**Background**
Regional hospital groups are tendering for a knee motion rehabilitation device. It bends and straightens a patient's leg slowly after knee surgery, while the patient lies in bed and does nothing. Wards share the devices, so each comes with its own trolley. Some go on loan to patients' homes, where a working earth in the socket can't be relied on.

**Goals**
- Move the knee from 0° to 120° and back at up to 120° a minute, in sessions of up to two hours.
- Carry a leg that loads the supports with 20 kg.
- Fit either leg, with 300 to 410 mm from hip joint to knee and 420 to 510 mm from knee to sole.
- Let staff set the foot 35° down, 25° up and 25° to either side, without tools.
- Let the patient stop the motion at any time. A damaged or unplugged control must stop it too.
- Hold the leg where it is when the power fails.

**Constraints**
- The device works on a mattress, unfastened, and must not tip with the knee bent. The trolley only carries it.
- The base is at most 1,100 mm long, and the device at most 430 mm wide over everything that sticks out.
- One nurse lifts the device: 12.5 kg at most, and 20 kg with the trolley.
- The trolley carries it 600 to 750 mm above the floor, is at most 600 mm wide with its castors in any position, and stands on a 10° slope.
- Mains is 100 to 240 V. IEC 60601-1 applies.
- Surfaces are wiped with disinfectant. Fingers and bedding must not be drawn in.
- Volume is 2,000 a year. The maker builds rehabilitation aids. It has no press shop for metal, and a small team assembles with hand tools and simple jigs.

---

### What the leg asks of the machine
The hard case is the straight leg, not the bent one. A nearly flat linkage turns a small weight into a large push along the bed. I load the frame's main hinge with the whole 20 kg plus about 4 kg for the frame itself, 236 N. The other cases are the bent knee, which hangs behind the base and tries to tip it, and a nurse who leaves one length clamp open.

### Push the calf, or turn the knee
A motor at the knee would have to give 236 N × 0.420 m × 0.415 m / 0.835 m = 49 N m at a few degrees a second. It would add mass and width where the leg is carried, and the foot would still need a guide. I push instead. A carriage runs along the base and holds the calf frame on a pivot, and a thigh frame ties the calf frame to two hip pivots on the base. With the longest thigh, straight, the two links slope at 15.65° and 8.5°. The carriage then needs 236 / (tan 15.65° + tan 8.5°) = 549 N.

### A thigh that turns about the patient's hip
Hinges level with the hip joint would put a bar into the groin. The machine's pivots therefore lie short of it, 294 mm apart. The knee's path then centres roughly 100 to 130 mm further up the body and 55 to 90 mm higher. A thigh shell fixed to the lower thigh frame would tilt against the leg. So the shell hangs from a second pair of tubes, hinged at the knee and steered by two links of 130 mm between pins. The knee drum's angle differs from the patient's by up to 14°, and the controller corrects it from a table.

### Screw, motor and rail
A ball screw or toothed belt can be driven backwards and would hold the leg by a brake alone. A trapezoidal screw Tr 12 × 3 has a lead angle of 5.2° and locks itself down to a friction coefficient of about 0.09; the gearbox adds drag. At 36 % efficiency, 0.8 N m gives 2π × 0.8 / 0.003 × 0.36 = 600 N, rated at 580 N after losses. At 420 rpm the carriage moves at 21 mm/s.

The longest thigh uses 621 mm of the 641 mm between buffers. A motor in line needs 118 mm and a coupling behind the rail, where the base has 49 mm. I lay it beside the rail and drive the screw 1:1 by a toothed belt. Two 608 bearings take thrust both ways, and a 688 floats at the hip end.

The rail is an aluminium extrusion, 64 × 41 × 728 mm, with the roller tracks, screw ports and a cable groove in its section. The carriage runs on four 626 bearings with axles 48 mm apart. The push acts 48 mm above the screw, so the front pair carries about 620 N, 310 N a bearing.

### Nothing for fingers or bedding to enter
The rail's 8 mm slot is closed by two rubber lips, which a 4 mm stainless fin parts. The fin's nose runs 1 mm above the foot cover, and the covers start with 15° ramps. The fin's 19 mm neck takes 549 × 27.3 + 82 × 29 = 17.4 N m, which is 72 MPa. Its foot is weaker, where it is cut out for the drive nut. The front pin takes (549 × 36.8 + 82 × 38) / 34 = 686 N, and 13 mm from it that gives 686 × 13 / 75 = 119 MPa. With the notches I estimate 180 MPa, still to be tested.

### Leg frame in thin stainless tube
Stainless 304 is polished and stands the wiping. Main tubes are 18 × 1.2 mm and sliding rods 14 × 2 mm. Each thigh side carries 285 N, up to 35 mm off the line between its pivots: 10 N m, or 50 MPa in the rod. The calf tube sees 278 N × 62 mm = 17 N m where it enters its socket, 69 MPa. The socket is moulded in glass-filled nylon, and its creep under that moment has still to be worked out. A bent 18 × 1.5 mm bow brings both sides to the central fork. Its middle sees at most 278 × 147 = 41 N m, 138 MPa.

A solid 12 mm brace joins the thigh tubes. If one clamp is left open at full load it may reach 285 N × 138 mm / 170 mm³ = 231 MPa and bend a little for good. The other clamp then holds 570 N by friction alone, and the leg may drop. Each thigh clamp needs a sprung pin that locks into holes in its rod. The holes' pitch, the rod's strength across them and the pin's room between the moving links have still to be worked out.

### Settings by hand
Slit collars, drawn shut by M5 knobs, clamp the four telescopes. Sleeves on the rods keep 32 mm inside the tubes at the longest setting. The foot tilts 40° down and 30° up between friction washers, and turns 30° each way. The shells hang on webbing in six buckles, so they can be raised for a thin leg. A bar sewn under each strap sets the lowest position.

### A base that stays on the mattress
One 35 × 1.5 mm steel tube bent to a U makes the outline without corner joints. A folded 4 mm channel closes its ends and returns the hip bars' force to the rail. A round acetal foot, 56 mm across, is screwed under the end of each hip bar and ends flush with it. Without these feet the tipping edge would lie 147 mm nearer the patient's foot, and 20 kg would gain 196 N × 0.147 m = 29 N m. Small glides on the same screws would leave 31 N m tipping against 37 N m holding, which is thin. The broad feet's edge lies 27 mm nearer the patient. On a firm bed I estimate 31 - 196 N × 0.027 m = 26 N m tipping against 37 + 108 N × 0.027 m = 40 N m holding. A soft mattress must be tested, and the feet's room at the groin must be tried.

### Trolley
The trolley is welded from 30 × 30 × 1.5 mm steel tube, with four braked castors. End plates keep the base from sliding off sideways. A bent, loaded leg would tip the machine off it, so treatment on the trolley is ruled out. A label on the outside of each end plate says so, where the machine doesn't hide it.

### Processes at 2,000 a year
Most metal pieces are sawn, bent, turned, milled or laser-cut, which needs no press tools. Housings, shells, drums, clamps and buckles repay injection moulds, and are given draft and a clear parting line. Rail, carriage and control holder are extruded, so their sections do most of the machining. The base is welded before powder coating.

### Power, stop and leads
A bought Class II supply gives 24 V and needs no earth. The stop key is normally closed and holds a latched relay in the motor's supply, so a pulled plug or a broken stop core also cuts the motor. Reed switches bar each end of the rail. A Hall sensor with two channels reads the knee drum, and dogs inside the drums stop overextension. Its lead is tied to a guide on the calf tube, coils down to a plug at the hip end, and continues in the rail's groove under a snap-in strip.

### Assembly and service
The drive is built into the rail, and the rail is lowered into the welded base. Slots in the cross plate's ears take up the base's length. Tray and covers follow, then the finished leg frame on two hip pins and the carriage pin. The motor's screws can be reached with the belt on. Last come sensor, lead, calibration and test. A trial build must show whether hand tools and simple jigs are enough for the press fits and glued joints.

### Check against the brief
- **Knee 0° to 120°:** met by geometry at every thigh setting, with only 4° to 7° beyond straight. The controller's table is to be tested.
- **120° a minute:** met. The slowest place, full flexion with the longest thigh, needs about 8.8 mm a degree: 21 × 60 / 8.8 = 143° a minute.
- **20 kg:** not met, as one thigh clamp left open may drop the leg until both have their pins. Drive and clamps are to be tested too: at full stretch the drive needs 549 N of its 580 N before the drag of lips and pivots, and the clamps must hold 285 N a side. If the drag takes more than the 31 N left, the drive needs a stronger gear motor.
- **Leg sizes:** either leg fits, as the supports are symmetrical. Knee to sole 376 to 568 mm, for 420 to 510 mm asked, met. Hip to knee is an estimated 270 to 450 mm, to be tested in a fitting.
- **Foot settings:** met with hand knobs, 40°, 30° and 30° for 35°, 25° and 25° asked.
- **Stop:** not met yet, and to be tested core by core. The circuit is laid out to drop the relay when the key is pressed, the plug is pulled, or a stop, supply or ground core breaks. It isn't shown to drop when a crushed cord joins the stop cores, so the circuit must catch that short too. With the motor cut, only the oiled screw and the gearbox's drag hold the leg, so a safe stop also needs the brake described next.
- **Power failure:** not met. The screw is oiled, and alone it holds only above a friction coefficient of about 0.09. It needs a spring-applied brake of at least 549 N × 0.003 m / 2π = 0.26 N m, for which room must be found: the motor's back ends 3.5 mm short of the main board. The brake's current and its release have to be worked out with its place.
- **Tipping on the bed:** to be tested.
- **Size:** base 967 mm long of 1,100 mm allowed, machine 386 mm wide over the ankle knobs, of 430 mm allowed. Met.
- **Mass:** an estimated 11 kg, and 18 kg with the trolley. To be weighed, since the device has little to spare under 12.5 kg.
- **Trolley:** carries at 663 mm, between 600 and 750 mm, and is 545 mm wide at worst, under 600 mm. With the centre of gravity near 590 mm and wheels 162 mm out, it tips at about 15°. Height and width are met, the 10° slope by estimate.
- **Mains 100 to 240 V:** met by the supply.
- **Fingers and bedding:** the slot is closed, but the leg frame's links still close on each other beside the leg. Not met: guards must cover them through the whole stroke, within the 430 mm width. Their shape and fixing, clear of knobs and buckles, have still to be worked out. To be tested.
- **Two-hour sessions, wiping and IEC 60601-1:** to be tested, and wiping is not met yet. The woven straps can't be wiped clean: the sewn-on webbing must be coated, and the foot strap changed for each patient. The standard's safety factors for parts that carry a patient must be worked out first.

### What can still drop a leg or pinch a finger
Clamp pins, brake and link guards aren't yet in the model that follows. All three hold up its release, and their mass must be counted against the 12.5 kg.

design.py (build123d, millimetres) builds the pieces and their assembly, and ends with product, the parts list, where each made piece names the folder of its shop programs. Its other words: bodies: what moves as one, the first standing still; joins: how the copies of a body hold; joints: a tree, each at 0 in the pose drawn; stops: copies that meet at the end of a range; loops: pins that close a linkage; couples: gears, screws, belts and cables; springs: their two ends; cables: drawn only; order: each copy with the way it comes from, and how far; show: about six seconds of the product at work; bends: pressed aside as the other moves; carries: the load of its use; yearly: how many are made in a year; spec: the ratings, loads, sizes and flows of such a product; drives: what moves each axis; tools: tool points with their payload; unit: two parts of one bought reducer or screw. Part 1 of 4:

FILE: design.py
"""Knee motion machine (continuous passive motion) on its trolley."""
import functools
import math

from build123d import *


DRAFT = 1  # degrees, on moulded walls
CORE_DRAFT = 0.6  # degrees, on ribs, bosses and bores
PRESS = 0.03  # interference of press fits in metal
CLEAR = {2.9: 3.2, 3: 3.4, 3.5: 4, 4: 4.5, 5: 5.5}  # clearance holes, by the screw's diameter
RUNNING = 0.05  # clearance of pivots, off the pin

# Trolley
BOX, BOX_WALL, BOX_R = 30, 1.5, 2  # square tube
POST_PITCH = 600
FOOT_LENGTH, FOOT_Z = 424, 102
ARM_LENGTH, ARM_Z = 376, 630
POST_LENGTH = ARM_Z - FOOT_Z - BOX
BEAM_LENGTH, BEAM_DROP = POST_PITCH - BOX, 10
VENT = 5
END_PLATE_H, END_PLATE_T, END_PLATE_R = 53, 4, 8
LABEL_W, LABEL_H, LABEL_T = 24, 40, 0.5  # on the end plates, in sight beside the machine
PAD_W, PAD_L, PAD_T = BOX - 2, ARM_LENGTH - 8, 3
CASTOR_Y, CASTOR_SWIVEL = 192, (-16, -34)
CASTOR_WHEEL, CASTOR_TREAD, CASTOR_H, CASTOR_TRAIL, CASTOR_HEAD, CASTOR_HUB = 75, 25, 100, 30, 44, 29
RIVET_NUT_HOLE = 13  # for a blind rivet nut M10

# Base frame
BED_Z = ARM_Z + BOX + PAD_T  # the machine's underside
BASE_D, BASE_WALL, BASE_Y = 35, 1.5, 152.5
BASE_Z, DECK_Z = BED_Z + BASE_D / 2, BED_Z + BASE_D
TAIL_X, NOSE_X = -320, 322  # the tube's ends, and the centre of its bend
NOSE_HOLE = 12
CHANNEL_W, CHANNEL_T, CHANNEL_R = 60, 4, 5
CHANNEL_IN, CHANNEL_OUT, CHANNEL_COPE, RELIEF, RELIEF_PAST = 35, 132, 141, CHANNEL_T, CHANNEL_T / 2
GUSSET_TOP, GUSSET_FOOT = 30, 8
BAR_D, BAR_WALL, BAR_Y, BAR_KINK, BAR_R, BAR_ROOT = 20, 2, 104, 32, 35, 64
BAR_X = TAIL_X - CHANNEL_T + CHANNEL_W + 2  # its inner end
HIP_SHOULDER, HIP_SPIGOT, FORK_SCREW = 22, 18, 7
HIP_FOOT_AT, HIP_FOOT_D, HIP_FOOT_H, HIP_FOOT_SADDLE, HIP_FOOT_SINK, HIP_FOOT_THREAD = 18, 56, 7, 2, 3, 8  # flush with the forks' ends; on a bed they carry the bent leg's overhang
LEAD_D, LEAD_Y, LEAD_Z = 3.5, 126, 1
LEAD_THREAD, LEAD_PITCH, LEAD_FLANGE, LEAD_TAIL = 10, 0.75, 3, 12  # of the knee lead's socket, M8 to IEC 61076-2-104
PLUG_REACH, PLUG_TURN, PLUG_ARM = 6.5, 19, 24  # of its angled plug
LID_LENGTH, LID_W, LID_END_H, LID_H, LID_SCREW_Y = 302, 61, 4, 14, 60
LID_X = TAIL_X - CHANNEL_T + CHANNEL_W / 2
WALL = 2.5  # of the moulded housings

# Rail and drive
SCREW_Z = BED_Z + 24.5
RAIL_LENGTH, RAIL_W, RAIL_H, RAIL_WALL, RAIL_R, RAIL_SLOT = 728, 64, 41, 2.5, 11, 8
TRACK_IN, TRACK_OUT, TRACK_H, TRACK_T = 15.2, 22.5, 19.2, 3  # the rollers' track
PORT_Y, PORT_Z, PORT_D, PORT_THREAD = 27, -3.5, 4.2, 16
DUCT_IN, DUCT_H = TRACK_IN + 2, (RAIL_H - TRACK_H) / 2 - RAIL_WALL - TRACK_T  # the cables' groove in the rail's far side
DUCT_Y, DUCT_Z = 26.5, RAIL_WALL + (DUCT_H - RAIL_H) / 2
STRIP_FROM, STRIP_L, STRIP_T, STRIP_BARB = -262, 442, 4, 0.5  # snaps in, and closes that groove
CORD_CLIP_AT, CORD_CLIP_W, CORD_CLIP_T = (-50, -4.5), 26, 2  # for the mains cord, on the rail's near side
RAIL_DRAINS, RAIL_DRAIN_D = (-200, 100), 5
REED_W, REED_PAST = 5, (7, 15.5)  # end switches at the hip and the foot, past the magnet's last place; they open 9 and 1 before the buffers
REED_Y = DUCT_IN + REED_W / 2
RAIL_END = TAIL_X + RAIL_LENGTH
LIP_FROM, LIP_LENGTH, LIP_H, LIP_T, LIP_FOOT = -306, 664, 13, 1.5, 13.5
LIP_SLOT, SEAL_RIB, SEAL_SQUEEZE = 21, 1.6, 0.3  # in the blue covers
RAMP_EDGE, RAMP_SLOPE = 12.5, 15  # both blue covers start 1 above the lips' feet and rise gently, so that the fin pushes nothing against a step
TAIL_BLOCK_T, TAIL_BLOCK_W, TAIL_BLOCK_H, TAIL_SCREW_Y, TAIL_THREAD, TAIL_SEAT = 6, 29, 35.6, 10, 7, 15.99
BUFFER_D, BUFFER_BORE, BUFFER_T = 26, 14, 3
SCREW_D, SCREW_LEAD, JOURNAL = 12, 3, 8  # Tr 12 x 3 to DIN 103
CARRIAGE_TAIL, CARRIAGE_NOSE, CARRIAGE_W, CARRIAGE_LOW, CARRIAGE_TOP, CARRIAGE_BORE = -44, 15, 28, -17, 16, 13
AXLE_X, AXLE_D, AXLE_L, NUT_X, NUT_D = (-38.5, 9.5), 6, 14, -14.5, 20
BLADE_PIN_X, BLADE_PIN_Z, BLADE_PIN_D, BLADE_PIN_HOLE = (-38, -4), 11.5, 4, 4.1  # dowels, pressed into the carriage and free in the fin
FELT_X, FELT_D, FELT_T, FELT_TIGHT, MAGNET_X, MAGNET_Z = 2.5, 10, 10, 0.08, -30, -12.5
MAGNET_D, MAGNET_T, MAGNET_HOLE = 6, 3, 6.1  # works the end switches
ROLLER_D, ROLLER_W, ROLLER_GAP = 19, 6, 0.3  # ball bearings 626
GLIDE_H, GLIDE_T = 27, 1  # guide the carriage sideways on the tracks' edges
BLADE_T, BLADE_R, BLADE_LOW, BLADE_SHOULDER = 4, 9.5, 7, 21
BLADE_NECK = -29  # the fin's pivot stands ahead of its neck, so that the longest leg's heel clears the lips
BLADE_SKIM, BLADE_RAKE, BLADE_TIP_R = 1, (30, 50), 1.5  # its nose skims the foot cover, so that no finger gets under it; nose and back are raked to lift one away
BEARING_D, BEARING_W, BEARING_LIP = 22, 7, 19  # 608
BLOCK_W, BLOCK_H, BLOCK_L, BLOCK_SCREWS, BLOCK_THREAD = 28, 34, 16, (19, 25), 11  # of the fixed bearings
PLATE_T, PLATE_R, PLATE_HOLE, PLATE_Y, EAR_W, EAR_L, EAR_SLOT = 3, 2.5, 17, 95, 13, 24, 8  # cross plate
REST_LUG_W, REST_LUG_T = 16, 5  # carry the cross plate's ears
EAR_X, EAR_Y, EAR_Z = RAIL_END - 15, PLATE_Y - EAR_W / 2, BASE_Z + REST_LUG_T / 2
MOTOR_D, MOTOR_PCD, MOTOR_BOSS, GEARBOX_L, MOTOR_L, ENCODER_L = 42, 35, 25, 41.5, 67, 9
MOTOR_CLOCK = 20  # degrees: no screw of the motor lies behind the belt
BELT_PITCH, BELT_TEETH, BELT_W, BELT_TAKE_UP, PULLEY_TEETH = 3, 62, 9, 2, 24  # HTD 3M
PULLEY_D, PULLEY_L, PULLEY_HUB, PULLEY_HUB_L, PULLEY_FLANGE, PULLEY_FLANGE_T = 22.16, 20.2, 16, 7.5, 26, 1.2
MOTOR_Y = (BELT_TEETH - PULLEY_TEETH) * BELT_PITCH / 2
SPACER_L, SHAFT_FLAT, STUB_D, STUB_L = 4, 3, 6, 12

# Foot housing
HOUSING_X = 180
COVER_R, COVER_H, COVER_SHOULDER, COVER_EDGE = 152, 17, (118, 14), (137, 9.5)
TRAY_R, TRAY_H = 135, 35
TOWERS = [(x, s * y) for x, y in ((250, 114), (352, 110)) for s in (-1, 1)]
TOWER_H = 31
TRAY_SCREWS, TRAY_PILOT = [(x, y) for x in (235, 375) for y in (-21, 21)], 2.8
DRAINS, DRAIN_D = (195, 255, 345, 395), 6  # under the rail
GUTTER_Y, GUTTER_T, GUTTER_ENDS = 38, 1.5, (405, 296)  # walls between the rail and the supply, and the rail and the board
LAP_T, LAP_H, LAP_HALF = 1.2, 2, 130  # the front seam's lap
INLET_Y, INLET_W, INLET_H, SOCKET_Y, SOCKET_HOLE, PANEL_Z = -100, 47.5, 27.5, 108, 16.2, 18  # inlet to IEC 60320
SUPPLY_AT, SUPPLY_L, SUPPLY_W, SUPPLY_HOLES = (313, -70), 101.6, 50.8, (95.2, 44.4)
BOARD_AT, BOARD_L, BOARD_W, BOARD_HOLES, BOARD_T = (237, 71), 100, 62, (90, 52), 1.6
PLUGS = {"supply": (30, -24), "motor": (41, 2), "encoder": (43, 15), "knee": (-43, -13), "control": (-43, 9), "ends": (-28, -26)}  # on the main board
STANDOFF = 7.5
FEET_AT, FEET_PITCH = (315, 0), (160, 150)

# Leg frame: each link's places are (along it, above it)
SIDE = 147
TUBE_D, TUBE_WALL, ROD_D, ROD_WALL, BOW_WALL = 18, 1.2, 14, 2, 1.5
HIP, KNEE = Vector(-462, 680), Vector(-309, 917)
THIGH_SLOPE, REST_SLOPE, CALF_SLOPE, FOOT_SLOPE = 25, 27, -3.5, -14.5
THIGH_RISE, ROD_KINK, ROD_R, ROD_END = 42, 65, 24, 236
CLAMP_FROM, CLAMP_BORE_L, CLAMP_L, CLAMP_KNOB_AT, CLAMP_D = 68, 22, 40, 9, 25
CLAMP_BORE, CLAMP_CORE, CLAMP_SOCKET = ROD_D + 0.1, ROD_D - 0.7, TUBE_D + 0.06  # of all four telescopes' clamps; the bore is cored and then reamed
CLAMP_SLIT, CROSS_SLIT, CROSS_SLIT_AT, CROSS_SLIT_PAST, CROSS_SLIT_ROOT = 2.4, 1.6, 3, 4, 3  # the cross slit frees the collar from the socket, and ends in a round root
CLAMP_EAR, CLAMP_EAR_D, CLAMP_EAR_HALF, CLAMP_NUT_SEAT = 13, 15, 10, 4.8
THIGH_KINK, THIGH_R = 55, 27  # a tight bend, so that the straight takes the whole rod at the shortest setting
BRACE_AT, BRACE_D, BRACE_SWEEP, BRACE_R, BRACE_END = 150, 12, 4, 80, 142  # it dips under the thigh, short of the knee's lead; solid, to bear the leg with one thigh clamp open
LINK_ON_THIGH, LINK_ON_REST, LINK_W, LINK_T, LINK_BOW = 136, 184, 24, 4, 25
STUD_FOOT, STUD_FOOT_H, STUD_D, STUD_L, STUD_GROOVE = 10, 4, 8, 12.5, 6
STUD_SADDLE, TAB_HOLE, TAB_W, TAB_H = 1.4, 7.3, 3.8, 1.1  # a saddle seats each stud on its tube for welding, and a tab each lug
REST_END, REST_BUCKLE = 230, 156
LUG, LUG_T, LUG_R, LUG_BASE = Vector(100, -25), 6, 9, 24
FORK_SLOT, FORK_DEPTH, FORK_SHOULDER, SPIGOT, PIN_D, BUSH_D = 7, 14, 18, 10, 6, 8
EYE_T, EYE_DEPTH, EYE_SHOULDER = 6, 13, 15
DRUM_D, DRUM_HALF, DRUM_GAP, DRUM_FLOOR, DRUM_HUB, DRUM_HUB_D, DRUM_SCREW, CAP_T = 50, 15.5, 0.5, 5.5, 11.5, 20, 17, 2
KNEE_STOP, DOG_ANGLE, DOG_H, DOG_PLAY = -12, 17, 2, 0.8  # dogs in the drums end the knee's extension at every thigh length
SOCKET_D, SOCKET_FLOOR, SOCKET_PIN, THIGH_SOCKET, CALF_SOCKET = 24, 27, 37, 58, 46
KNEE_PIN_D, KNEE_BUSH_D, SENSOR_COVER_H = 12, 14, 12  # pin and bush
KNEE_PIN_SEAT, KNEE_BUSH_SEAT, REAM_STOCK = KNEE_PIN_D - 0.1, KNEE_BUSH_D - PRESS, 0.7
SLEEVE_D, Y_FROM, Y_TUBE_END, Y_END, Y_BRANCH, Y_BOW_END = 25, 226, 278, 304, 63, 35
Y_KNOB = 289
BOW_AT, BOW_DROP, BOW_REACH, BOW_R, BOW_SPIGOT = 240, 30, 266, 85, 30
PIVOT, CHEEK_T, CHEEK_GAP, CHEEK_R, PIVOT_D = Vector(500, -151), 4, 7, 9, 8  # the fork reaches on in the bow's plane to the leaning fin
PIVOT_BUSH_D, PIVOT_HEAD, PIN_HEAD_H, PIN_TIP = 10, 12, 2, 2.8
STUD_CLIP, PIVOT_CLIP, CLIP_GROOVE_W = STUD_FOOT_H + 5.7, 2 * CHEEK_T + CHEEK_GAP + 0.3, 0.8  # grooves for an E-clip 6, DIN 6799
KNEE_PIN_HEAD, KNEE_CLIP, CIRCLIP_GROOVE, CIRCLIP_GROOVE_W = 16, DRUM_HUB + 0.2, 11.5, 1.1  # groove for a circlip 12 x 1, DIN 471
SENSOR_MAGNET_D, SENSOR_MAGNET_T, SENSOR_SEAT_D, SENSOR_SEAT, SENSOR_LEAD, SOCKET_PIN_D = 8, 5, 8.1, 4, 3.7, 3
ANKLE, CALF_ROD_L, CALF_ROD_PAST, HUB_D, HUB_IN, HUB_OUT = 456, 280, 12, 36, 129, 164
FRICTION_D, FRICTION_T = HUB_D - 2, 1
STIRRUP_OUT = HUB_IN - FRICTION_T
PLUG_HEAD, PLUG_SPIGOT = 2, 10
ROD_LAP, STOP_SLEEVE_D, STOP_SLEEVE_WALL = 32, 15, 0.4  # a sleeve behind each guide plug keeps this much rod in its steel tube
THIGH_SETTING = (-34, ROD_END - ROD_LAP - CLAMP_FROM - CLAMP_BORE_L)
CALF_SETTING = (-134, Y_TUBE_END - ROD_LAP - ANKLE - CALF_ROD_PAST + CALF_ROD_L)  # knee to sole 376 to 568
GUIDE_AT, GUIDE_L, GUIDE_D, GUIDE_W = 57, 10, 24, 5  # on the far calf tube, it leads the knee's lead inboard of the thigh tube
GUIDE_REACH, GUIDE_LEAN, GUIDE_HORN, GUIDE_GROOVE, GUIDE_TIE = 57, 27, 9, 1, 43  # its arm
TIE_W, TIE_T = 2.5, 1

# A short femur swings further than the rest tubes, so the drum's angle is not the knee's. For each setting of the thigh: the drum's angles at these knee angles
KNEE_ANGLES = (0, 30, 60, 90, 120)
DRUM_ANGLES = {THIGH_SETTING[0]: (-6, 25, 53, 81, 106), 0: (-4, 27, 55, 83, 109), 40: (-3, 29, 57, 86, 112), 80: (-3, 30, 60, 89, 117), THIGH_SETTING[1]: (-4, 31, 62, 92, 122)}
DRUM_STRETCHED = -10  # where the stroke ends, at every setting

# Shells, straps and buckles
SHELL_R, SHELL_T, SHELL_CORNER = 120, 3.5, 12
SHELL_RIB_W, SHELL_RIB_H = 2, 7
THIGH_FREE, CALF_FREE, SCALLOP_R = 135, 177, 102  # the shells hang high and are scalloped this far from the knee, so that 25 stays free between them at 120 degrees
CALF_SHELL_L, CALF_SHELL_H, CALF_SHELL_W, CALF_SHELL_AT = 186, 52, 250, Vector(147, -76)
THIGH_SHELL_L, THIGH_SHELL_H, THIGH_SHELL_W, THIGH_SHELL_AT, THIGH_SHELL_SLOPE, THIGH_SHELL_TAPER = 158, 54, 260, Vector(-20, -36), 22, 12
CALF_BUCKLES = (80, 198)
STRAP_W, STRAP_T, TOGGLE_D, TOGGLE_BORE, TOGGLE_L = 30, 1.5, 8, 4.2, 35
STRAP_CURL = (TOGGLE_D + STRAP_T) / 2
STOP_L, STOP_W, STOP_T, STOP_R, STOP_AT = 36, 5.5, 2, 1, 7  # a bar sewn under each strap lands in the buckle, so that no shell can be let down further
STRAP_IN, STRAP_SLOT, STRAP_LAP = 38, 4.5, 20  # a calf strap goes through the shell's flange and round its edge, and is sewn back on itself
HANGER_IN, HANGER_RIVET, HANGER_FOLD, RIVET_D, RIVET_GRIP, RIVET_EDGE = 36, -38, STRAP_T + 0.2, 5, 10, 15
EYELET_D, EYELET_RIM, EYELET_T, CRADLE_EAR_R, CRADLE_EAR_T, CRADLE_WAIST = 6, 14, 1, 13, 3.2, 32  # in the hanger's doubled and sewn end
RIVET_HOLE = RIVET_D + 0.2
BIGHT, BIGHT_R = 30, 2.3  # where the hanger's end folds back
CRADLE_SWING = (-75, 20)  # of the thigh shell on its rivets: from hanging empty, to lying along the shortest femur at full flexion
BUCKLE_L, BUCKLE_D, BUCKLE_GAP, BUCKLE_TOP, BUCKLE_PIN, BUCKLE_MOUTH = 42, 24, 30.5, 25, 20, -6.5
BUCKLE_LEDGES = (19.3, 15)  # the open lever lands on the inner one; the outer one leaves it free to tighten
LEVER_W, LEVER_T, LEVER_NECK, LEVER_REACH, LEVER_PIN_D = 30, 3, 6.5, 30, 3
LEVER_SWING = (-23, 161)  # from ledge to ledge; on a new strap the lever closes to 0, and it goes on as the strap wears
HUMP_W, HUMP_H, HUMP_FROM, HUMP_TO = 3, 2.5, 13, 26
CAM_BACK, CAM_R, CAM_RISE, CAM_PITCH, CAM_TOOTH = 3.5, 7, 0.4, 15, 0.7  # a toothed spiral that rises by 12 degrees

# Foot rest
SOLE_AT, SOLE_T, SOLE_RIM = 54, 3, 12
TOE, TOE_CORNER, TOE_HALF, HEEL_AT, HEEL_R, HEEL_CUP = 210, 184, 68, -28, 54, 76
FOOTPLATE_T, FOOTPLATE_INSET, SWIVEL_T, SWIVEL_R, SWIVEL_TAIL = 3, 6, 10, 34, 14
HEEL_SCREW, HOLDER_SCREWS = -52, (83, 123)
FOOTPLATE_AT = SOLE_AT + SOLE_RIM
STIRRUP_AT, STIRRUP_W, STIRRUP_T, STIRRUP_R = FOOTPLATE_AT + FOOTPLATE_T + SWIVEL_T, 50, 4, 38
FOOT_TILT, FOOT_TURN = (-40, 30), 30  # from square to the calf
TILT_PIN_AT, TILT_PIN_D, TILT_PIN_DEPTH, TILT_PIN_L = 13, 4, 7.5, 12
TILT_SLOT, HUB_BORE, SWIVEL_HOLE = TILT_PIN_D + 0.4, 6.2, 6.3
INDEX_SLOT = (24, 4)
SQUARE = 6.4  # for the neck of a carriage bolt M6, DIN 603
HOLDER_FROM, HOLDER_L, HOLDER_W, HOLDER_D, HOLDER_T, HOLDER_MOUTH = 68, 70, 70, 37, 2, 44
HOLDER_BACK, HOLDER_SINK = 3, 7.4  # the screws' heads lie under the pocket's face
INSTEP_AT, INSTEP_W, INSTEP_HALF, INSTEP_H, INSTEP_T, INSTEP_R = 30, 40, 50, 56, 2, 24
HOOK_L, HOOK_W, HOOK_T, INSTEP_TAIL = 50, 38, 1.5, 20  # the foot strap is loop tape, and closes on a hook tape; its tail lets it out by 60

# Hand control
CONTROL_L, HEAD_W, HEAD_L, GRIP_W, NECK_L, CONTROL_R = 190, 86, 72, 62, 22, 12
CONTROL_LOW, CONTROL_HIGH, CONTROL_WALL, CONTROL_EDGE = 16, 14, 2, 5  # below and above the seam
WINDOW_AT, WINDOW_W, WINDOW_H, WINDOW_T = 157, 56, 30, 1
PANEL_INSET, PANEL_DEPTH = 7, 0.4  # the sunk field round keys and display
KEYS = [(x, 128, 12, 8) for x in (-24, -8, 8, 24)] + [(0, 112, 19, 10)] + [(x, y, 19, 10) for y in (88, 70) for x in (-13, 13)]
SWITCH_HEIGHTS, KEY_PLAY = 8 * [3.7] + [2.5], 0.25  # under the keys; the last is the stop key's, which is normally closed
CONTROL_SCREWS = [(s * x, y) for x, y in ((17, 50), (19, 104), (32, 178)) for s in (-1, 1)]
KEYPAD_LEGS = [(16, 133.5), (31, 122.5), (9, 102), (22, 79), (3, 63.5)]
KEY_BOARD_Z, CORD_HOLE, CORD_PLUG = 4.4, 8, 44.5
CONTROL_AT, CONTROL_TILT, CONTROL_TURN = (276, -76, 746.5), 6, -4
HEAP_AT, COIL_D, LOOP_D, CORD_D = (283, 0), 18, 30, 5


def sin(degrees):
    return math.sin(math.radians(degrees))


def cos(degrees):
    return math.cos(math.radians(degrees))


def tan(degrees):
    return math.tan(math.radians(degrees))


def polar(length, degrees):
    return Vector(length * cos(degrees), length * sin(degrees))


def swung(point, degrees):
    return Vector(point).rotate(Axis.Z, degrees)


def slope_of(way):
    return math.degrees(math.atan2(way.Y, way.X))


def crossing(a, from_a, b, from_b):
    """The point at these distances from a and b, on the left of the way from a to b."""
    span = (b - a).length
    return a + polar(from_a, slope_of(b - a) + math.degrees(math.acos((span ** 2 + from_a ** 2 - from_b ** 2) / (2 * span * from_a))))


def side_view(point, slope):
    """A link's frame: x along it, y above it, z toward the near side."""
    return Pos(point.X, 0, point.Y) * Rot(90, 0, 0) * Rot(0, 0, slope)


UP = (Align.CENTER, Align.CENTER, Align.MIN)
DOWN = (Align.CENTER, Align.CENTER, Align.MAX)
ALONG_X, FLIP = Rot(0, 90, 0), Rot(0, 180, 0)
CUT = Mode.SUBTRACT

# Pivots that follow from the links
LUG_PIVOT = KNEE + swung(LUG, CALF_SLOPE)
CARRIAGE_PIVOT = KNEE + swung(PIVOT, CALF_SLOPE)
ANKLE_PIVOT = KNEE + polar(ANKLE, CALF_SLOPE)
LOWER_STUD = HIP + swung((LINK_ON_THIGH, THIGH_RISE), THIGH_SLOPE)
UPPER_STUD = KNEE - polar(LINK_ON_REST, REST_SLOPE)
CRADLE_PIVOT = KNEE + swung((-REST_BUCKLE, HANGER_RIVET), REST_SLOPE)
LINK_L = (LOWER_STUD - UPPER_STUD).length
THIGH_TOP = swung(LUG_PIVOT - HIP, -THIGH_SLOPE)
BOW_MIDDLE = Vector(BOW_AT, 0) + polar(BOW_REACH, -BOW_DROP)
BLADE_H = CARRIAGE_PIVOT.Y - SCREW_Z
TRAVEL = (TAIL_X + TAIL_BLOCK_T + BUFFER_T - CARRIAGE_TAIL - CARRIAGE_PIVOT.X, RAIL_END - BLOCK_L - BUFFER_T - CARRIAGE_NOSE - CARRIAGE_PIVOT.X)  # from buffer to buffer
MOTOR_SCREWS = [polar(MOTOR_PCD / 2, MOTOR_CLOCK + 90 * k) for k in range(4)]
EYELET_OUT = SIDE - HANGER_IN + STRAP_T / 2
RIVET_OUT = EYELET_OUT + EYELET_T + RUNNING
CRADLE_HALF = RIVET_OUT - RIVET_GRIP + 1.2 + CRADLE_EAR_T / 2  # to the middle of the thigh shell's ears
CRADLE_SIDE, CRADLE_EYE = CRADLE_HALF + CRADLE_EAR_T / 2 + 0.6, swung(-THIGH_SHELL_AT, THIGH_SHELL_TAPER)

# Centre lines of bent pieces: start, heading, then straights and (angle, radius) bends
BASE_PATH = ((TAIL_X, -BASE_Y), 0, [NOSE_X - TAIL_X, (180, BASE_Y), NOSE_X - TAIL_X])
BAR_SLANT = (SIDE - BAR_Y - 2 * BAR_R * (1 - cos(BAR_KINK))) / sin(BAR_KINK)
BAR_TIP = BAR_X - HIP.X - HIP_SHOULDER - BAR_ROOT - 2 * BAR_R * sin(BAR_KINK) - BAR_SLANT * cos(BAR_KINK)
BAR_PATH = ((0, 0), 0, [BAR_ROOT, (BAR_KINK, BAR_R), BAR_SLANT, (-BAR_KINK, BAR_R), BAR_TIP])
ROD_LEG = (THIGH_RISE - ROD_R * (1 - cos(ROD_KINK))) / sin(ROD_KINK)
ROD_PATH = (polar(EYE_SHOULDER, ROD_KINK), ROD_KINK, [ROD_LEG - EYE_SHOULDER, (-ROD_KINK, ROD_R), ROD_END - ROD_LEG * cos(ROD_KINK) - ROD_R * sin(ROD_KINK)])
THIGH_LEG = (THIGH_TOP.Y - THIGH_RISE - THIGH_R * (1 - cos(THIGH_KINK))) / sin(THIGH_KINK)
THIGH_FROM = CLAMP_FROM + CLAMP_BORE_L
THIGH_PATH = ((THIGH_FROM, THIGH_RISE), 0, [THIGH_TOP.X - THIGH_FROM - THIGH_LEG * cos(THIGH_KINK) - THIGH_R * sin(THIGH_KINK), (THIGH_KINK, THIGH_R), THIGH_LEG - FORK_SHOULDER])
BRACE_LEG = (BRACE_END - BRACE_R * sin(BRACE_SWEEP)) / cos(BRACE_SWEEP)
BRACE_PATH = ((-BRACE_END, 0), BRACE_SWEEP, [BRACE_LEG, (-2 * BRACE_SWEEP, BRACE_R), BRACE_LEG])
BOW_LEG = BOW_REACH - BOW_R - Y_BRANCH
BOW_PATH = ((Y_BRANCH, -SIDE), 0, [BOW_LEG, (90, BOW_R), 2 * (SIDE - BOW_R), (90, BOW_R), BOW_LEG])
STRAP_TOP, STRAP_KNEE, STRAP_BEND = (BUCKLE_D + STRAP_T) / 2, 13, 6


def carriage_at(drum, thigh):
    """The carriage's travel at this angle of the drum and setting of the thigh. The controller measures travel and angle, and so knows the setting."""
    stud = Vector(LINK_ON_THIGH, THIGH_RISE) - THIGH_TOP
    turn = slope_of(crossing(LUG, stud.length, polar(-LINK_ON_REST, drum), LINK_L) - LUG) - slope_of(stud)
    hip = LUG - swung(THIGH_TOP + Vector(thigh, 0), turn)
    return HIP.X + math.sqrt((PIVOT - hip).length ** 2 - (CARRIAGE_PIVOT.Y - HIP.Y) ** 2) - CARRIAGE_PIVOT.X


def stations(path):
    """Place and heading at the start of each move of a centre line, and at its end."""
    point, heading, moves = Vector(path[0]), path[1], path[2]
    out = [(point, heading)]
    for move in moves:
        if isinstance(move, tuple):
            point, heading = point + polar(2 * move[1] * sin(abs(move[0]) / 2), heading + move[0] / 2), heading + move[0]
        else:
            point = point + polar(move, heading)
        out.append((point, heading))
    return out


def both_ways(height, half):
    """The whole centre line of a symmetric strap, from its right half."""
    end, heading = stations(((0, height), 0, half))[-1]
    middle = (2 * half[0][0], half[0][1]) if isinstance(half[0], tuple) else 2 * half[0]
    return (-end.X, end.Y), -heading, [*half[:0:-1], middle, *half[1:]]


def up_to_buckle(inboard, below):
    """The moves of a strap that starts upright beside its tube, up to the top of the buckle's barrel."""
    span, more = Vector(inboard - STRAP_BEND, below + STRAP_TOP - STRAP_KNEE), STRAP_KNEE - STRAP_BEND
    run = math.sqrt(span.length ** 2 - more ** 2)
    rise = slope_of(span) + slope_of(Vector(run, more))
    return [(rise - 90, STRAP_BEND), run, (-rise, STRAP_KNEE)]


def calf_strap_path():
    """From its sewn end, round the shell's edge, up through the slot and over the buckle."""
    rim, edge, wrap = CALF_SHELL_AT.Y + CALF_SHELL_H, CALF_SHELL_W / 2 - SIDE, (SHELL_T + STRAP_T) / 2
    up = up_to_buckle(STRAP_IN, -rim)
    run, rise = stations(((-STRAP_IN, rim), 90, up))[1]
    bight = run + polar(HANGER_FOLD + BIGHT_R, rise - 90)
    bight += polar((rim + STRAP_T / 2 + BIGHT_R - bight.Y) / sin(rise), rise)
    loop = [STRAP_LAP, (180 - rise, BIGHT_R), edge - bight.X, (-180, wrap), edge + STRAP_IN - BIGHT_R, (-90, BIGHT_R), SHELL_T + STRAP_T / 2 - BIGHT_R]
    return bight + polar(BIGHT_R, rise + 90) + polar(STRAP_LAP, rise), rise + 180, [*loop, *up, STOP_AT + STOP_W, (-84, STRAP_BEND), 58, (280, STRAP_CURL)]


CALF_STRAP_PATH = calf_strap_path()
BIGHT_RUN = (2 * BIGHT_R * cos(BIGHT) - HANGER_FOLD) / sin(BIGHT)
HANGER_LAP = 2 * (RIVET_EDGE - BIGHT_R * sin(BIGHT)) - BIGHT_RUN * cos(BIGHT)
HANGER_PATH = ((-HANGER_IN - HANGER_FOLD, HANGER_RIVET + RIVET_EDGE), -90,
               [2 * RIVET_EDGE, (180 + BIGHT, BIGHT_R), BIGHT_RUN, (-BIGHT, BIGHT_R), HANGER_LAP, *up_to_buckle(HANGER_IN, -HANGER_RIVET - RIVET_EDGE), 14, (-65, STRAP_KNEE), 9, (280, STRAP_CURL)])
INSTEP_TOP, INSTEP_LEG, INSTEP_LAP = 2 * (INSTEP_HALF - INSTEP_R), INSTEP_H - INSTEP_R + SOLE_T + INSTEP_T / 2 - 3, INSTEP_T + HOOK_T
INSTEP_PATH = ((INSTEP_TOP / 2, INSTEP_H), 180, [INSTEP_TOP, (90, INSTEP_R), INSTEP_LEG, (90, 3), 2 * (INSTEP_HALF - 3), (90, 3), INSTEP_LEG + INSTEP_LAP, (90, INSTEP_R),
                                                 INSTEP_TOP, (90, INSTEP_R + INSTEP_LAP), INSTEP_TAIL])
STIRRUP_PATH = both_ways(STIRRUP_AT + STIRRUP_T / 2, [STIRRUP_OUT - STIRRUP_T - STIRRUP_R, (-90, STIRRUP_R + STIRRUP_T / 2), STIRRUP_AT - STIRRUP_R + STIRRUP_W / 2])


def centre_line(path, aside=0.0):
    """The edges of a centre line, or of a line that runs beside it on the left."""
    marks, edges = [(point + polar(aside, heading + 90), heading) for point, heading in stations(path)], []
    for move, (a, heading), (b, _) in zip(path[2], marks, marks[1:]):
        edges.append(Edge.make_tangent_arc(a, polar(1, heading), b) if isinstance(move, tuple) else Edge.make_line(a, b))
    return edges


def bent_tube(path, d, wall=None):
    """Without a wall, a solid rod."""
    with BuildPart() as tube:
        with BuildSketch(Plane(Vector(path[0]), x_dir=(0, 0, 1), z_dir=polar(1, path[1]))):
            Circle(d / 2)
            if wall:
                Circle(d / 2 - wall, mode=CUT)
        sweep(path=Wire(centre_line(path)))
    return tube.part


def bent_strip(path, thickness, width):
    left, right = centre_line(path, thickness / 2), centre_line(path, -thickness / 2)
    ends = [Edge.make_line(left[0] @ 0, right[0] @ 0), Edge.make_line(left[-1] @ 1, right[-1] @ 1)]
    with BuildPart() as strip:
        with BuildSketch(Plane.XY.offset(-width / 2)):
            make_face(left + right + ends)
        extrude(amount=width)
    return strip.part


def turned(*profile):
    """A body of revolution about z, from (diameter, z) points."""
    with BuildPart() as body:
        with BuildSketch(Plane.XZ):
            Polygon(*[(d / 2, z) for d, z in profile], align=None)
        revolve(axis=Axis.Z)
    return body.part


def ring(outside, bore, low, high):
    return turned((bore, low), (outside, low), (outside, high), (bore, high))


def peg(d, tip, root, draft=CORE_DRAFT):
    """A boss or core pin along z: d across at its tip, and wider toward its root."""
    return turned((0, tip), (d, tip), (d + 2 * abs(root - tip) * tan(draft), root), (0, root))


def wedge(length, width, tip, root, draft=DRAFT):
    """A block along z: length by width at its tip, and wider toward its root."""
    more = 2 * abs(root - tip) * tan(draft)
    with BuildPart() as block:
        with BuildSketch(Plane.XY.offset(tip)):
            Rectangle(length, width)
        with BuildSketch(Plane.XY.offset(root)):
            Rectangle(length + more, width + more)
        loft(ruled=True)
    return block.part


def corners(centre, pitch):
    return [(centre[0] + i * pitch[0] / 2, centre[1] + k * pitch[1] / 2) for i in (-1, 1) for k in (-1, 1)]


# ---------------------------------------------------------------- Trolley

def square_tube(length):
    with BuildPart() as tube:
        with BuildSketch(Plane.YZ.offset(-length / 2)):
            RectangleRounded(BOX, BOX, BOX_R)
            RectangleRounded(BOX - 2 * BOX_WALL, BOX - 2 * BOX_WALL, BOX_R - BOX_WALL, mode=CUT)
        extrude(amount=length)
    return tube.part


def make_trolley_foot():
    with BuildPart() as foot:
        add(square_tube(FOOT_LENGTH))
        with Locations((-CASTOR_Y, 0), (CASTOR_Y, 0)):
            Cylinder(RIVET_NUT_HOLE / 2, BOX, align=DOWN, mode=CUT)
        Cylinder(VENT / 2, BOX, align=UP, mode=CUT)  # vents the post
    return foot.part


def make_trolley_post():
    with BuildPart() as post:
        add(square_tube(POST_LENGTH))
        with Locations(((POST_LENGTH - BOX) / 2 - BEAM_DROP, 0)):
            Cylinder(VENT / 2, BOX, align=UP, mode=CUT)  # vents the upper beam
    return post.part


def make_trolley_beam():
    with BuildPart() as beam:
        add(square_tube(BEAM_LENGTH))
        Cylinder(VENT / 2, BOX, align=DOWN, mode=CUT)  # vent
    return beam.part


def make_trolley_arm():
    with BuildPart() as arm:
        add(square_tube(ARM_LENGTH))
        Cylinder(VENT / 2, BOX, align=DOWN, mode=CUT)  # vent
    return arm.part


def make_end_plate():
    with BuildPart() as plate:
        with BuildSketch() as outline:
            Rectangle(BOX, END_PLATE_H, align=(Align.CENTER, Align.MIN))
            fillet(outline.vertices().group_by(Axis.Y)[-1], END_PLATE_R)
            fillet(outline.vertices().group_by(Axis.Y)[0], BOX_R)
        extrude(amount=END_PLATE_T)
    return plate.part


def make_arm_pad():
    with BuildPart() as pad:
        with BuildSketch():
            RectangleRounded(PAD_W, PAD_L, BOX_R)
        extrude(amount=PAD_T)
    return pad.part


# ---------------------------------------------------------------- Base frame

def make_base_tube():
    with BuildPart() as tube:
        add(bent_tube(BASE_PATH, BASE_D, BASE_WALL))
        with Locations(Pos(NOSE_X + BASE_Y, 0, 0) * ALONG_X):
            Cylinder(NOSE_HOLE / 2, BASE_D, align=UP, mode=CUT)
    return tube.part


def make_base_lug():
    """About its screw; its outer edge lies inside the base tube's bend."""
    with BuildPart() as lug:
        with BuildSketch():
            with Locations((0, -EAR_W / 2)):
                Rectangle(REST_LUG_W, BASE_Y, align=(Align.CENTER, Align.MIN))
            with Locations((NOSE_X - EAR_X, -EAR_Y)):
                Circle(BASE_Y - BASE_D / 2, mode=Mode.INTERSECT)
            Circle(5 / 2, mode=CUT)  # M5
        extrude(amount=REST_LUG_T)
    return lug.part


def make_hip_channel():
    """Sheet, open below: the end wall closes the base tube, and a web and an inner wall lie each side of the rail."""
    top, outer = BASE_D / 2, CHANNEL_R + CHANNEL_T
    with BuildPart() as channel:
        with BuildSketch(Plane.XZ.offset(-CHANNEL_OUT)) as section:
            Rectangle(CHANNEL_W, BASE_D, align=(Align.MIN, Align.CENTER))
            fillet(section.vertices().group_by(Axis.Y)[-1], outer)
            with Locations((CHANNEL_W / 2, -top - CHANNEL_T)):
                RectangleRounded(CHANNEL_W - 2 * CHANNEL_T, 2 * BASE_D, CHANNEL_R, mode=CUT)
        extrude(amount=CHANNEL_OUT - CHANNEL_IN)
        with BuildSketch(Plane.YZ):
            with Locations((0, -top)):
                Rectangle(BASE_Y, BASE_D - outer, align=Align.MIN)
                Rectangle(CHANNEL_IN - RELIEF, BASE_D, align=Align.MIN)
            with Locations((BASE_Y, 0)):
                Circle(top)
                Rectangle(BASE_Y - CHANNEL_OUT - RELIEF, BASE_D, align=(Align.MAX, Align.CENTER))
            with Locations((CHANNEL_IN - RELIEF / 2, top), (CHANNEL_OUT + RELIEF / 2, top)):
                SlotOverall(2 * (outer + RELIEF_PAST), RELIEF, rotation=90, mode=CUT)  # bend reliefs
            with Locations((PORT_Y, SCREW_Z + PORT_Z - BASE_Z)):
                Circle(CLEAR[5] / 2, mode=CUT)
        extrude(amount=CHANNEL_T)
        with BuildSketch(Plane.YZ.offset(CHANNEL_W - CHANNEL_T)):
            with Locations((CHANNEL_OUT, 0)):
                Rectangle(CHANNEL_COPE - CHANNEL_OUT, 2 * (top - outer - RELIEF_PAST), align=(Align.MIN, Align.CENTER))
            with Locations((BASE_Y, 0)):
                Circle(top, mode=CUT)
        extrude(amount=CHANNEL_T)
        with Locations(Pos(0, BAR_Y, HIP.Y - BASE_Z) * ALONG_X):
            Cylinder(BAR_D / 2, 2 * CHANNEL_W + 2, mode=CUT)
        with Locations((LID_X - TAIL_X + CHANNEL_T, LID_SCREW_Y, top)):
            Cylinder(CLEAR[3.5] / 2, 3 * CHANNEL_T, mode=CUT)
        mirror(about=Plane.XZ)
        with Locations(Pos(CHANNEL_W, LEAD_Y, LEAD_Z) * ALONG_X):
            Cylinder(LEAD_THREAD / 2, 3 * CHANNEL_T, mode=CUT)  # M10 x 0.75
    return channel.part


def make_channel_gusset():  # takes the rail's thrust from the end wall into the web
    with BuildPart() as gusset:
        with BuildSketch() as outline:
            Polygon((0, 0), (GUSSET_FOOT, 0), (GUSSET_TOP, BASE_D - 3 * CHANNEL_T), (GUSSET_TOP, BASE_D - CHANNEL_T), (0, BASE_D - CHANNEL_T), align=None)
            chamfer(outline.vertices().group_by(Axis.Y)[-1].sort_by(Axis.X)[0], CHANNEL_R)
        extrude(amount=CHANNEL_T)
    return gusset.part


def make_hip_bar():
    end = stations(BAR_PATH)[-1][0]
    with BuildPart() as bar:
        add(bent_tube(BAR_PATH, BAR_D, BAR_WALL))
        with Locations(Pos(end.X - FORK_SCREW, end.Y, 0) * Rot(90, 0, 0)):
            Cylinder(CLEAR[4] / 2, BAR_D, align=UP, mode=CUT)
    return bar.part


def ball_end(d, bore, shoulder, length=SPIGOT):
    """A tube's end piece: a ball nose about the pivot, and a spigot toward -z."""
    spigot, end = bore - 0.2, -shoulder - length
    with BuildPart() as blank:
        with BuildSketch(Plane.XZ):
            with BuildLine():
                Polyline((0, d / 2), (0, end), (spigot / 2 - 0.5, end), (spigot / 2, end + 0.5), (spigot / 2, -shoulder), (d / 2, -shoulder), (d / 2, 0))
                CenterArc((0, 0), d / 2, 0, 90)
            make_face()
        revolve(axis=Axis.Z)
    return blank.part


def fork(d, bore, shoulder=FORK_SHOULDER, spigot=SPIGOT):
    with BuildPart() as body:
        add(ball_end(d, bore, shoulder, spigot))
        with Locations((0, 0, -FORK_DEPTH)):
            Box(2 * d, FORK_SLOT, 2 * d, align=UP, mode=CUT)
        with Locations(Rot(90, 0, 0)):
            Cylinder((PIN_D - PRESS) / 2, 2 * d, mode=CUT)
    return body.part


def make_hip_fork():
    tapped, drilled = HIP_FOOT_THREAD, HIP_FOOT_THREAD + 3
    with BuildPart() as hip_fork:
        add(fork(BAR_D, BAR_D - 2 * BAR_WALL, HIP_SHOULDER, HIP_SPIGOT))
        with Locations(Pos(0, 0, -HIP_SHOULDER - FORK_SCREW) * Rot(90, 0, 0)):
            Cylinder(4 / 2, BAR_D, mode=CUT)  # M4
        with Locations(Pos(-BAR_D / 2, 0, -HIP_FOOT_AT) * ALONG_X):
            add(turned((0, -1), (4, -1), (4, tapped), (3.3, tapped), (3.3, drilled), (0, drilled + 1.65 / tan(59))), mode=CUT)  # M4, for the foot
    return hip_fork.part


def make_hip_foot():
    """A disc about its screw; the underside of fork and bar lies in its saddle, at z = 0."""
    low, top, seat = -HIP_FOOT_H, HIP_FOOT_SADDLE, HIP_FOOT_SINK - HIP_FOOT_H
    with BuildPart() as foot:
        add(turned((9, low), (HIP_FOOT_D - 2, low), (HIP_FOOT_D, low + 1), (HIP_FOOT_D, top - 1), (HIP_FOOT_D - 2, top), (CLEAR[4], top), (CLEAR[4], seat), (9, seat)))
        with Locations(Pos(0, 0, BAR_D / 2) * ALONG_X):
            Cylinder(BAR_D / 2, 2 * HIP_FOOT_D, mode=CUT)
    return foot.part


def ramp(edge, facing, inset=0):
    """The plane of a blue cover's ramp, which starts at x = edge and looks toward the fin."""
    return Plane((edge, 0, RAMP_EDGE), z_dir=(facing * sin(RAMP_SLOPE), 0, cos(RAMP_SLOPE))).offset(-inset)


def lid_body(inset):
    """The hip lid's crowned outside, or with an inset the room under it."""
    half = LID_LENGTH / 2 + 1
    with BuildPart() as body:
        with BuildSketch(Plane.YZ):
            with BuildLine():
                Polyline((-half, LID_END_H - inset), (-half, 0), (half, 0), (half, LID_END_H - inset))
                ThreePointArc((-half, LID_END_H - inset), (0, LID_H - inset), (half, LID_END_H - inset))
            make_face()
        extrude(amount=LID_W, both=True)
        with BuildSketch():
            RectangleRounded(LID_W - 2 * inset, LID_LENGTH - 2 * inset, 4 - inset)
        extrude(amount=LID_H + 1, taper=DRAFT, mode=Mode.INTERSECT)
        split(bisect_by=ramp(LID_W / 2, 1, inset), keep=Keep.BOTTOM)
    return body.part


SEAL_Z = SCREW_Z + RAIL_H / 2 + LIP_T - SEAL_SQUEEZE - DECK_Z  # where the blue covers press on the lips' feet, above the deck


def rail_opening(length):
    """What a blue cover's skirt leaves free for the rail and the lips' feet, about the deck's level."""
    with BuildPart() as room:
        with BuildSketch(Plane.YZ) as section:
            with Locations((0, -RAIL_R)):
                Trapezoid(RAIL_W + 2, SCREW_Z + RAIL_H / 2 + 0.4 - DECK_Z + RAIL_R, 90 - 2 * DRAFT, align=(Align.CENTER, Align.MIN))
            fillet(section.vertices().group_by(Axis.Y)[-1], RAIL_R)
            Rectangle(2 * LIP_FOOT + 1, SEAL_Z, align=(Align.CENTER, Align.MIN))
        extrude(amount=length / 2, both=True)
    return room.part


def make_hip_lid():
    with BuildPart() as lid:
        add(lid_body(0))
        add(lid_body(WALL), mode=CUT)
        with Locations((0, -LID_SCREW_Y), (0, LID_SCREW_Y)):  # screw bosses
            add(peg(7, 0, LID_H - 3))
            add(peg(2.6, 10.6, 0), mode=CUT)
        with Locations((LID_W / 2, 0)):
            add(rail_opening(16), mode=CUT)
            add(wedge(2 * (LID_X + LID_W / 2 - LIP_FROM + 1), LIP_SLOT, LID_H + 1, 0), mode=CUT)
    return lid.part


# ---------------------------------------------------------------- Rail and drive

def rail_section():
    side, roof, track = RAIL_W / 2 - RAIL_WALL, RAIL_H / 2 - RAIL_WALL, TRACK_H / 2
    with BuildSketch() as section:
        Rectangle(RAIL_W, RAIL_H)
        fillet(section.vertices().group_by(Axis.Y)[-1], RAIL_R)
        fillet(section.vertices().group_by(Axis.Y)[0], RAIL_WALL)
        with BuildSketch(mode=CUT) as room:
            Rectangle(2 * side, 2 * roof)
            fillet(room.vertices().group_by(Axis.Y)[-1], RAIL_R - RAIL_WALL)
            fillet(room.vertices().group_by(Axis.Y)[0], 0.5)
        for s in (-1, 1):  # roller tracks and screw ports
            with Locations(*[(s * (TRACK_IN + side + 1) / 2, k * (track + TRACK_T / 2)) for k in (-1, 1)]):
                RectangleRounded(side + 1 - TRACK_IN, TRACK_T, 0.5)
            with Locations((s * (TRACK_OUT + side + 1) / 2, PORT_Z - 1.5)):
                RectangleRounded(side + 1 - TRACK_OUT, 12, 0.5)
            with Locations((s * PORT_Y, PORT_Z)):
                Circle(PORT_D / 2, mode=CUT)
        with Locations((TRACK_IN, DUCT_Z)):  # the cables' groove, walled off from the carriage
            Rectangle(DUCT_IN - TRACK_IN, DUCT_H + 2, align=(Align.MIN, Align.CENTER))
        with Locations((DUCT_IN, DUCT_Z)):
            Rectangle(RAIL_W, DUCT_H, align=(Align.MIN, Align.CENTER), mode=CUT)
        with Locations((RAIL_W / 2 - STRIP_T - 0.2, DUCT_Z)):
            Rectangle(1.8, DUCT_H + 2 * STRIP_BARB + 0.2, align=(Align.MIN, Align.CENTER), mode=CUT)
    return section.sketch


def make_rail():
    with BuildPart() as rail:
        extrude(Plane.YZ * rail_section(), amount=RAIL_LENGTH)
        with Locations((0, 0, RAIL_H / 2)):
            Box(3 * RAIL_LENGTH, RAIL_SLOT, 3 * RAIL_WALL, mode=CUT)
        with Locations(*[Pos(x, s * PORT_Y, PORT_Z) * ALONG_X for x in (0, RAIL_LENGTH) for s in (-1, 1)]):
            Cylinder(5 / 2, 2 * PORT_THREAD, mode=CUT)  # M5
        with Locations(*[(TAIL_BLOCK_T / 2, s * TAIL_SCREW_Y, -RAIL_H / 2) for s in (-1, 1)]):
            Cylinder(CLEAR[3] / 2, 3 * RAIL_WALL, mode=CUT)
        with Locations(*[(x - TAIL_X, y, -RAIL_H / 2) for x, y in TRAY_SCREWS]):
            Cylinder(TRAY_PILOT / 2, 3 * RAIL_WALL, mode=CUT)
        with Locations(*[(x - TAIL_X, 0, -RAIL_H / 2) for x in RAIL_DRAINS]):
            Cylinder(RAIL_DRAIN_D / 2, 3 * RAIL_WALL, mode=CUT)
    return rail.part


def lip_section():
    """A channel that grips the slot's edge, a wide foot, and a blade that leans on its fellow until the fin parts them."""
    edge = RAIL_SLOT / 2
    with BuildSketch() as section:
        Polygon((edge + 4, -RAIL_WALL), (edge, -RAIL_WALL), (edge, 0), (LIP_FOOT, 0), (LIP_FOOT, LIP_T), (edge + 4.5, LIP_T), (LIP_T, LIP_H), (0, LIP_H), (0, LIP_H - 1),
                (edge + 2.5, LIP_T), (edge - LIP_T, LIP_T), (edge - LIP_T, -RAIL_WALL - LIP_T), (edge + 4, -RAIL_WALL - LIP_T), align=None)
    return section.sketch


def make_slot_lip():
    with BuildPart() as lip:
        extrude(Plane.YZ * lip_section(), amount=LIP_LENGTH / 2, both=True)
    return lip.part

def make_tail_block():
    with BuildPart() as block:
        with BuildSketch():
            with Locations((0, RAIL_WALL - RAIL_H / 2)):
                RectangleRounded(TAIL_BLOCK_W, TAIL_BLOCK_H, 1, align=(Align.CENTER, Align.MIN))
            Circle(TAIL_SEAT / 2, mode=CUT)  # seat of a bearing 688
        extrude(amount=TAIL_BLOCK_T)
        with Locations(*[Pos(s * TAIL_SCREW_Y, RAIL_WALL - RAIL_H / 2, TAIL_BLOCK_T / 2) * Rot(90, 0, 0) for s in (-1, 1)]):
            add(turned((0, 0), (3, 0), (3, -TAIL_THREAD), (2.5, -TAIL_THREAD), (2.5, -TAIL_THREAD - 1.5), (0, -TAIL_THREAD - 1.5 - 1.25 / tan(59))), mode=CUT)  # M3
    return block.part


def make_buffer():
    return ring(BUFFER_D, BUFFER_BORE, 0, BUFFER_T)


def carriage_section():
    with BuildSketch() as section:
        with Locations((0, CARRIAGE_LOW)):
            RectangleRounded(CARRIAGE_W, CARRIAGE_TOP - CARRIAGE_LOW, 1, align=(Align.CENTER, Align.MIN))
        Circle(CARRIAGE_BORE / 2, mode=CUT)
        Rectangle(BLADE_T + 0.3, CARRIAGE_TOP + 1, align=(Align.CENTER, Align.MIN), mode=CUT)
    return section.sketch


def make_carriage():
    with BuildPart() as carriage:
        extrude(Plane.YZ.offset(CARRIAGE_TAIL) * carriage_section(), amount=CARRIAGE_NOSE - CARRIAGE_TAIL)
        with BuildSketch(Plane.XZ):
            with Locations((NUT_X, 0)):
                Circle(NUT_D / 2)
            with Locations(*[(x, 0) for x in AXLE_X]):
                Circle((AXLE_D - PRESS) / 2)
            with Locations(*[(x, BLADE_PIN_Z) for x in BLADE_PIN_X]):
                Circle((BLADE_PIN_D - PRESS) / 2)
        extrude(amount=CARRIAGE_W, both=True, mode=CUT)
        with Locations((FELT_X, 0)):
            Cylinder(FELT_D / 2, CARRIAGE_W, align=DOWN, mode=CUT)
        with Locations(Pos(MAGNET_X, CARRIAGE_W / 2, MAGNET_Z) * Rot(-90, 0, 0)):
            add(turned((0, 1), (MAGNET_HOLE, 1), (MAGNET_HOLE, -MAGNET_T), (0, -MAGNET_T - MAGNET_HOLE / 2 / tan(59))), mode=CUT)
    return carriage.part


def make_drive_nut():  # a barrel nut that floats in the carriage
    half = CARRIAGE_W / 2 - 0.5
    with BuildPart() as nut:
        add(turned((0, -half), (NUT_D - 1.1, -half), (NUT_D - 0.1, 0.5 - half), (NUT_D - 0.1, half - 0.5), (NUT_D - 1.1, half), (0, half)))
        with Locations(ALONG_X):
            Cylinder(SCREW_D / 2, 2 * NUT_D, mode=CUT)  # Tr 12 x 3
    return nut.part


def make_felt_pad():  # oils the screw
    with BuildPart() as pad:
        Cylinder((FELT_D + FELT_TIGHT) / 2, FELT_T, align=UP)
    return pad.part


def make_side_glide():
    with BuildPart() as glide:
        with BuildSketch():
            with Locations((CARRIAGE_TAIL, 0)):
                RectangleRounded(CARRIAGE_NOSE - CARRIAGE_TAIL, GLIDE_H, 3, align=(Align.MIN, Align.CENTER))
            with Locations(*[(x, 0) for x in AXLE_X]):
                Circle((AXLE_D + 0.2) / 2, mode=CUT)
        extrude(amount=GLIDE_T)
    return glide.part


def make_carriage_fin():
    front, back, sole = BLADE_NECK + BLADE_R, BLADE_NECK - BLADE_R, DECK_Z + COVER_H + BLADE_SKIM - SCREW_Z
    brow, crown = [Vector(0, BLADE_H) + polar(BLADE_R, angle) for angle in (BLADE_RAKE[0], 180 - BLADE_RAKE[1])]
    nose, nape = brow.X + (brow.Y - sole) * tan(BLADE_RAKE[0]), crown.Y - (crown.X - back) / tan(BLADE_RAKE[1])
    with BuildPart() as blade:
        with BuildSketch() as outline:
            with BuildLine():
                Polyline(crown, (back, nape), (back, BLADE_SHOULDER), (CARRIAGE_TAIL + 1, BLADE_SHOULDER - 3), (CARRIAGE_TAIL + 1, BLADE_LOW), (CARRIAGE_NOSE - 1, BLADE_LOW),
                         (CARRIAGE_NOSE - 1, BLADE_SHOULDER - 3), (front, BLADE_SHOULDER), (front, sole), (nose, sole), brow)
                RadiusArc(brow, crown, -BLADE_R)
            make_face()
            fillet(outline.vertices().sort_by(Axis.X)[-1], BLADE_TIP_R)
            fillet([v for v in outline.vertices() if v.Y > BLADE_SHOULDER - 1 and v.X < front + 1], 3)
            with Locations((0, BLADE_H)):
                Circle(PIVOT_BUSH_D / 2, mode=CUT)
            with Locations((NUT_X, 0)):
                Circle(NUT_D / 2 + 0.5, mode=CUT)
            with Locations(*[(x, BLADE_PIN_Z) for x in BLADE_PIN_X]):
                Circle(BLADE_PIN_HOLE / 2, mode=CUT)
        extrude(amount=BLADE_T)
    return blade.part


EAR_ROOT = EAR_Z - PLATE_R - SCREW_Z  # where the ears' bends start


def cross_plate_face():
    with BuildSketch() as face:
        with Locations((0, -RAIL_H / 2)):
            Rectangle(2 * PLATE_Y, EAR_ROOT + RAIL_H / 2, align=(Align.CENTER, Align.MIN))
        with Locations((-RAIL_W / 2 - PLATE_T, 0)):
            RectangleRounded(PLATE_Y - EAR_W + RAIL_W / 2, RAIL_H, 4, align=(Align.MIN, Align.CENTER))
        Circle(PLATE_HOLE / 2, mode=CUT)
        with GridLocations(*BLOCK_SCREWS, 2, 2):
            Circle(CLEAR[4] / 2, mode=CUT)
        with Locations((-PORT_Y, PORT_Z), (PORT_Y, PORT_Z)):
            Circle(CLEAR[5] / 2, mode=CUT)
        with Locations((MOTOR_Y, 0)):  # the motor slides in these slots, to tighten the belt
            SlotOverall(MOTOR_BOSS + 0.4 + BELT_TAKE_UP, MOTOR_BOSS + 0.4, mode=CUT)
            with Locations(*MOTOR_SCREWS[1::2]):
                SlotCenterToCenter(BELT_TAKE_UP, CLEAR[4], mode=CUT)
            with Locations(*[(at.X / 2, at.Y) for at in MOTOR_SCREWS[::2]]):
                SlotCenterToCenter(MOTOR_SCREWS[0].X + BELT_TAKE_UP, CLEAR[4], mode=CUT)
    return face.sketch


def make_cross_plate():
    """Lies across the rail's end about the screw's axis and carries the motor; its ears are screwed to the base's lugs."""
    ear = ((-PLATE_T / 2, EAR_ROOT), 90, [(-90, PLATE_R + PLATE_T / 2), EAR_L - PLATE_R])
    with BuildPart() as plate:
        extrude(cross_plate_face(), amount=PLATE_T, dir=(0, 0, 1))
        with Locations(*[Pos(s * EAR_Y, 0, 0) * ALONG_X for s in (-1, 1)]):
            add(bent_strip(ear, PLATE_T, EAR_W))
        with BuildSketch(Plane.XZ):
            with Locations(*[(s * EAR_Y, EAR_X - RAIL_END) for s in (-1, 1)]):
                SlotOverall(EAR_SLOT, CLEAR[5], rotation=90)  # takes up the welded base's length
        extrude(amount=RAIL_H, mode=CUT)
    return plate.part


def make_bearing_block():
    """Lies in the rail's end, below z = 0; the cross plate shuts the two bearings in."""
    with BuildPart() as block:
        Box(BLOCK_W, BLOCK_H, BLOCK_L, align=DOWN)
        CounterBoreHole(BEARING_LIP / 2, BEARING_D / 2, 2 * BEARING_W)
        with GridLocations(*BLOCK_SCREWS, 2, 2):
            CounterBoreHole(3.3 / 2, 4 / 2, BLOCK_THREAD)  # M4
    return block.part


# ---------------------------------------------------------------- Foot housing, about the centre of the base tube's bend

def round_nosed(half_section, front):
    """A half section turned round the nose and drawn back to a front face."""
    with BuildPart() as body:
        revolve(Plane.YZ * half_section, axis=Axis((0, 0, 0), (0, 0, -1)), revolution_arc=180)
        with BuildSketch(Plane.YZ):
            add(half_section)
            mirror(about=Plane.YZ)
        extrude(amount=HOUSING_X - NOSE_X - 10)
        split(bisect_by=front, keep=Keep.BOTTOM)
    return body.part


PANEL = Plane((HOUSING_X - NOSE_X + (TRAY_H - PANEL_Z) * tan(DRAFT), 0, PANEL_Z), x_dir=(0, 1, 0), z_dir=(-cos(DRAFT), 0, -sin(DRAFT)))  # the tray's front wall, outside


def tray_body(inset):
    with BuildSketch() as half:
        Polygon((0, inset), (TRAY_R - inset - (TRAY_H - inset) * tan(DRAFT), inset), (TRAY_R - inset, TRAY_H), (0, TRAY_H), align=None)
        fillet(half.vertices().group_by(Axis.Y)[0].sort_by(Axis.X)[-1], 2 * WALL - inset)
    return round_nosed(half.sketch, PANEL.offset(-inset))


def tray_wells():
    """The screw wells in the tray's towers, open below."""
    return [Pos(x - NOSE_X, y) * peg(8, TOWER_H - WALL, 0, DRAFT) for x, y in TOWERS]


def tray_ports(outside):
    """Openings in the front wall, for the mains inlet and the hand control's socket."""
    with BuildPart() as ports:
        with BuildSketch(Plane.YZ.offset(PANEL.origin.X - outside)):
            with Locations((INLET_Y, PANEL_Z)):
                RectangleRounded(INLET_W, INLET_H, 1)
            with Locations((SOCKET_Y, PANEL_Z)):
                Circle(SOCKET_HOLE / 2)
        extrude(amount=outside + 2 * WALL)
        split(bisect_by=PANEL.offset(-WALL), keep=Keep.TOP)
    return ports.part
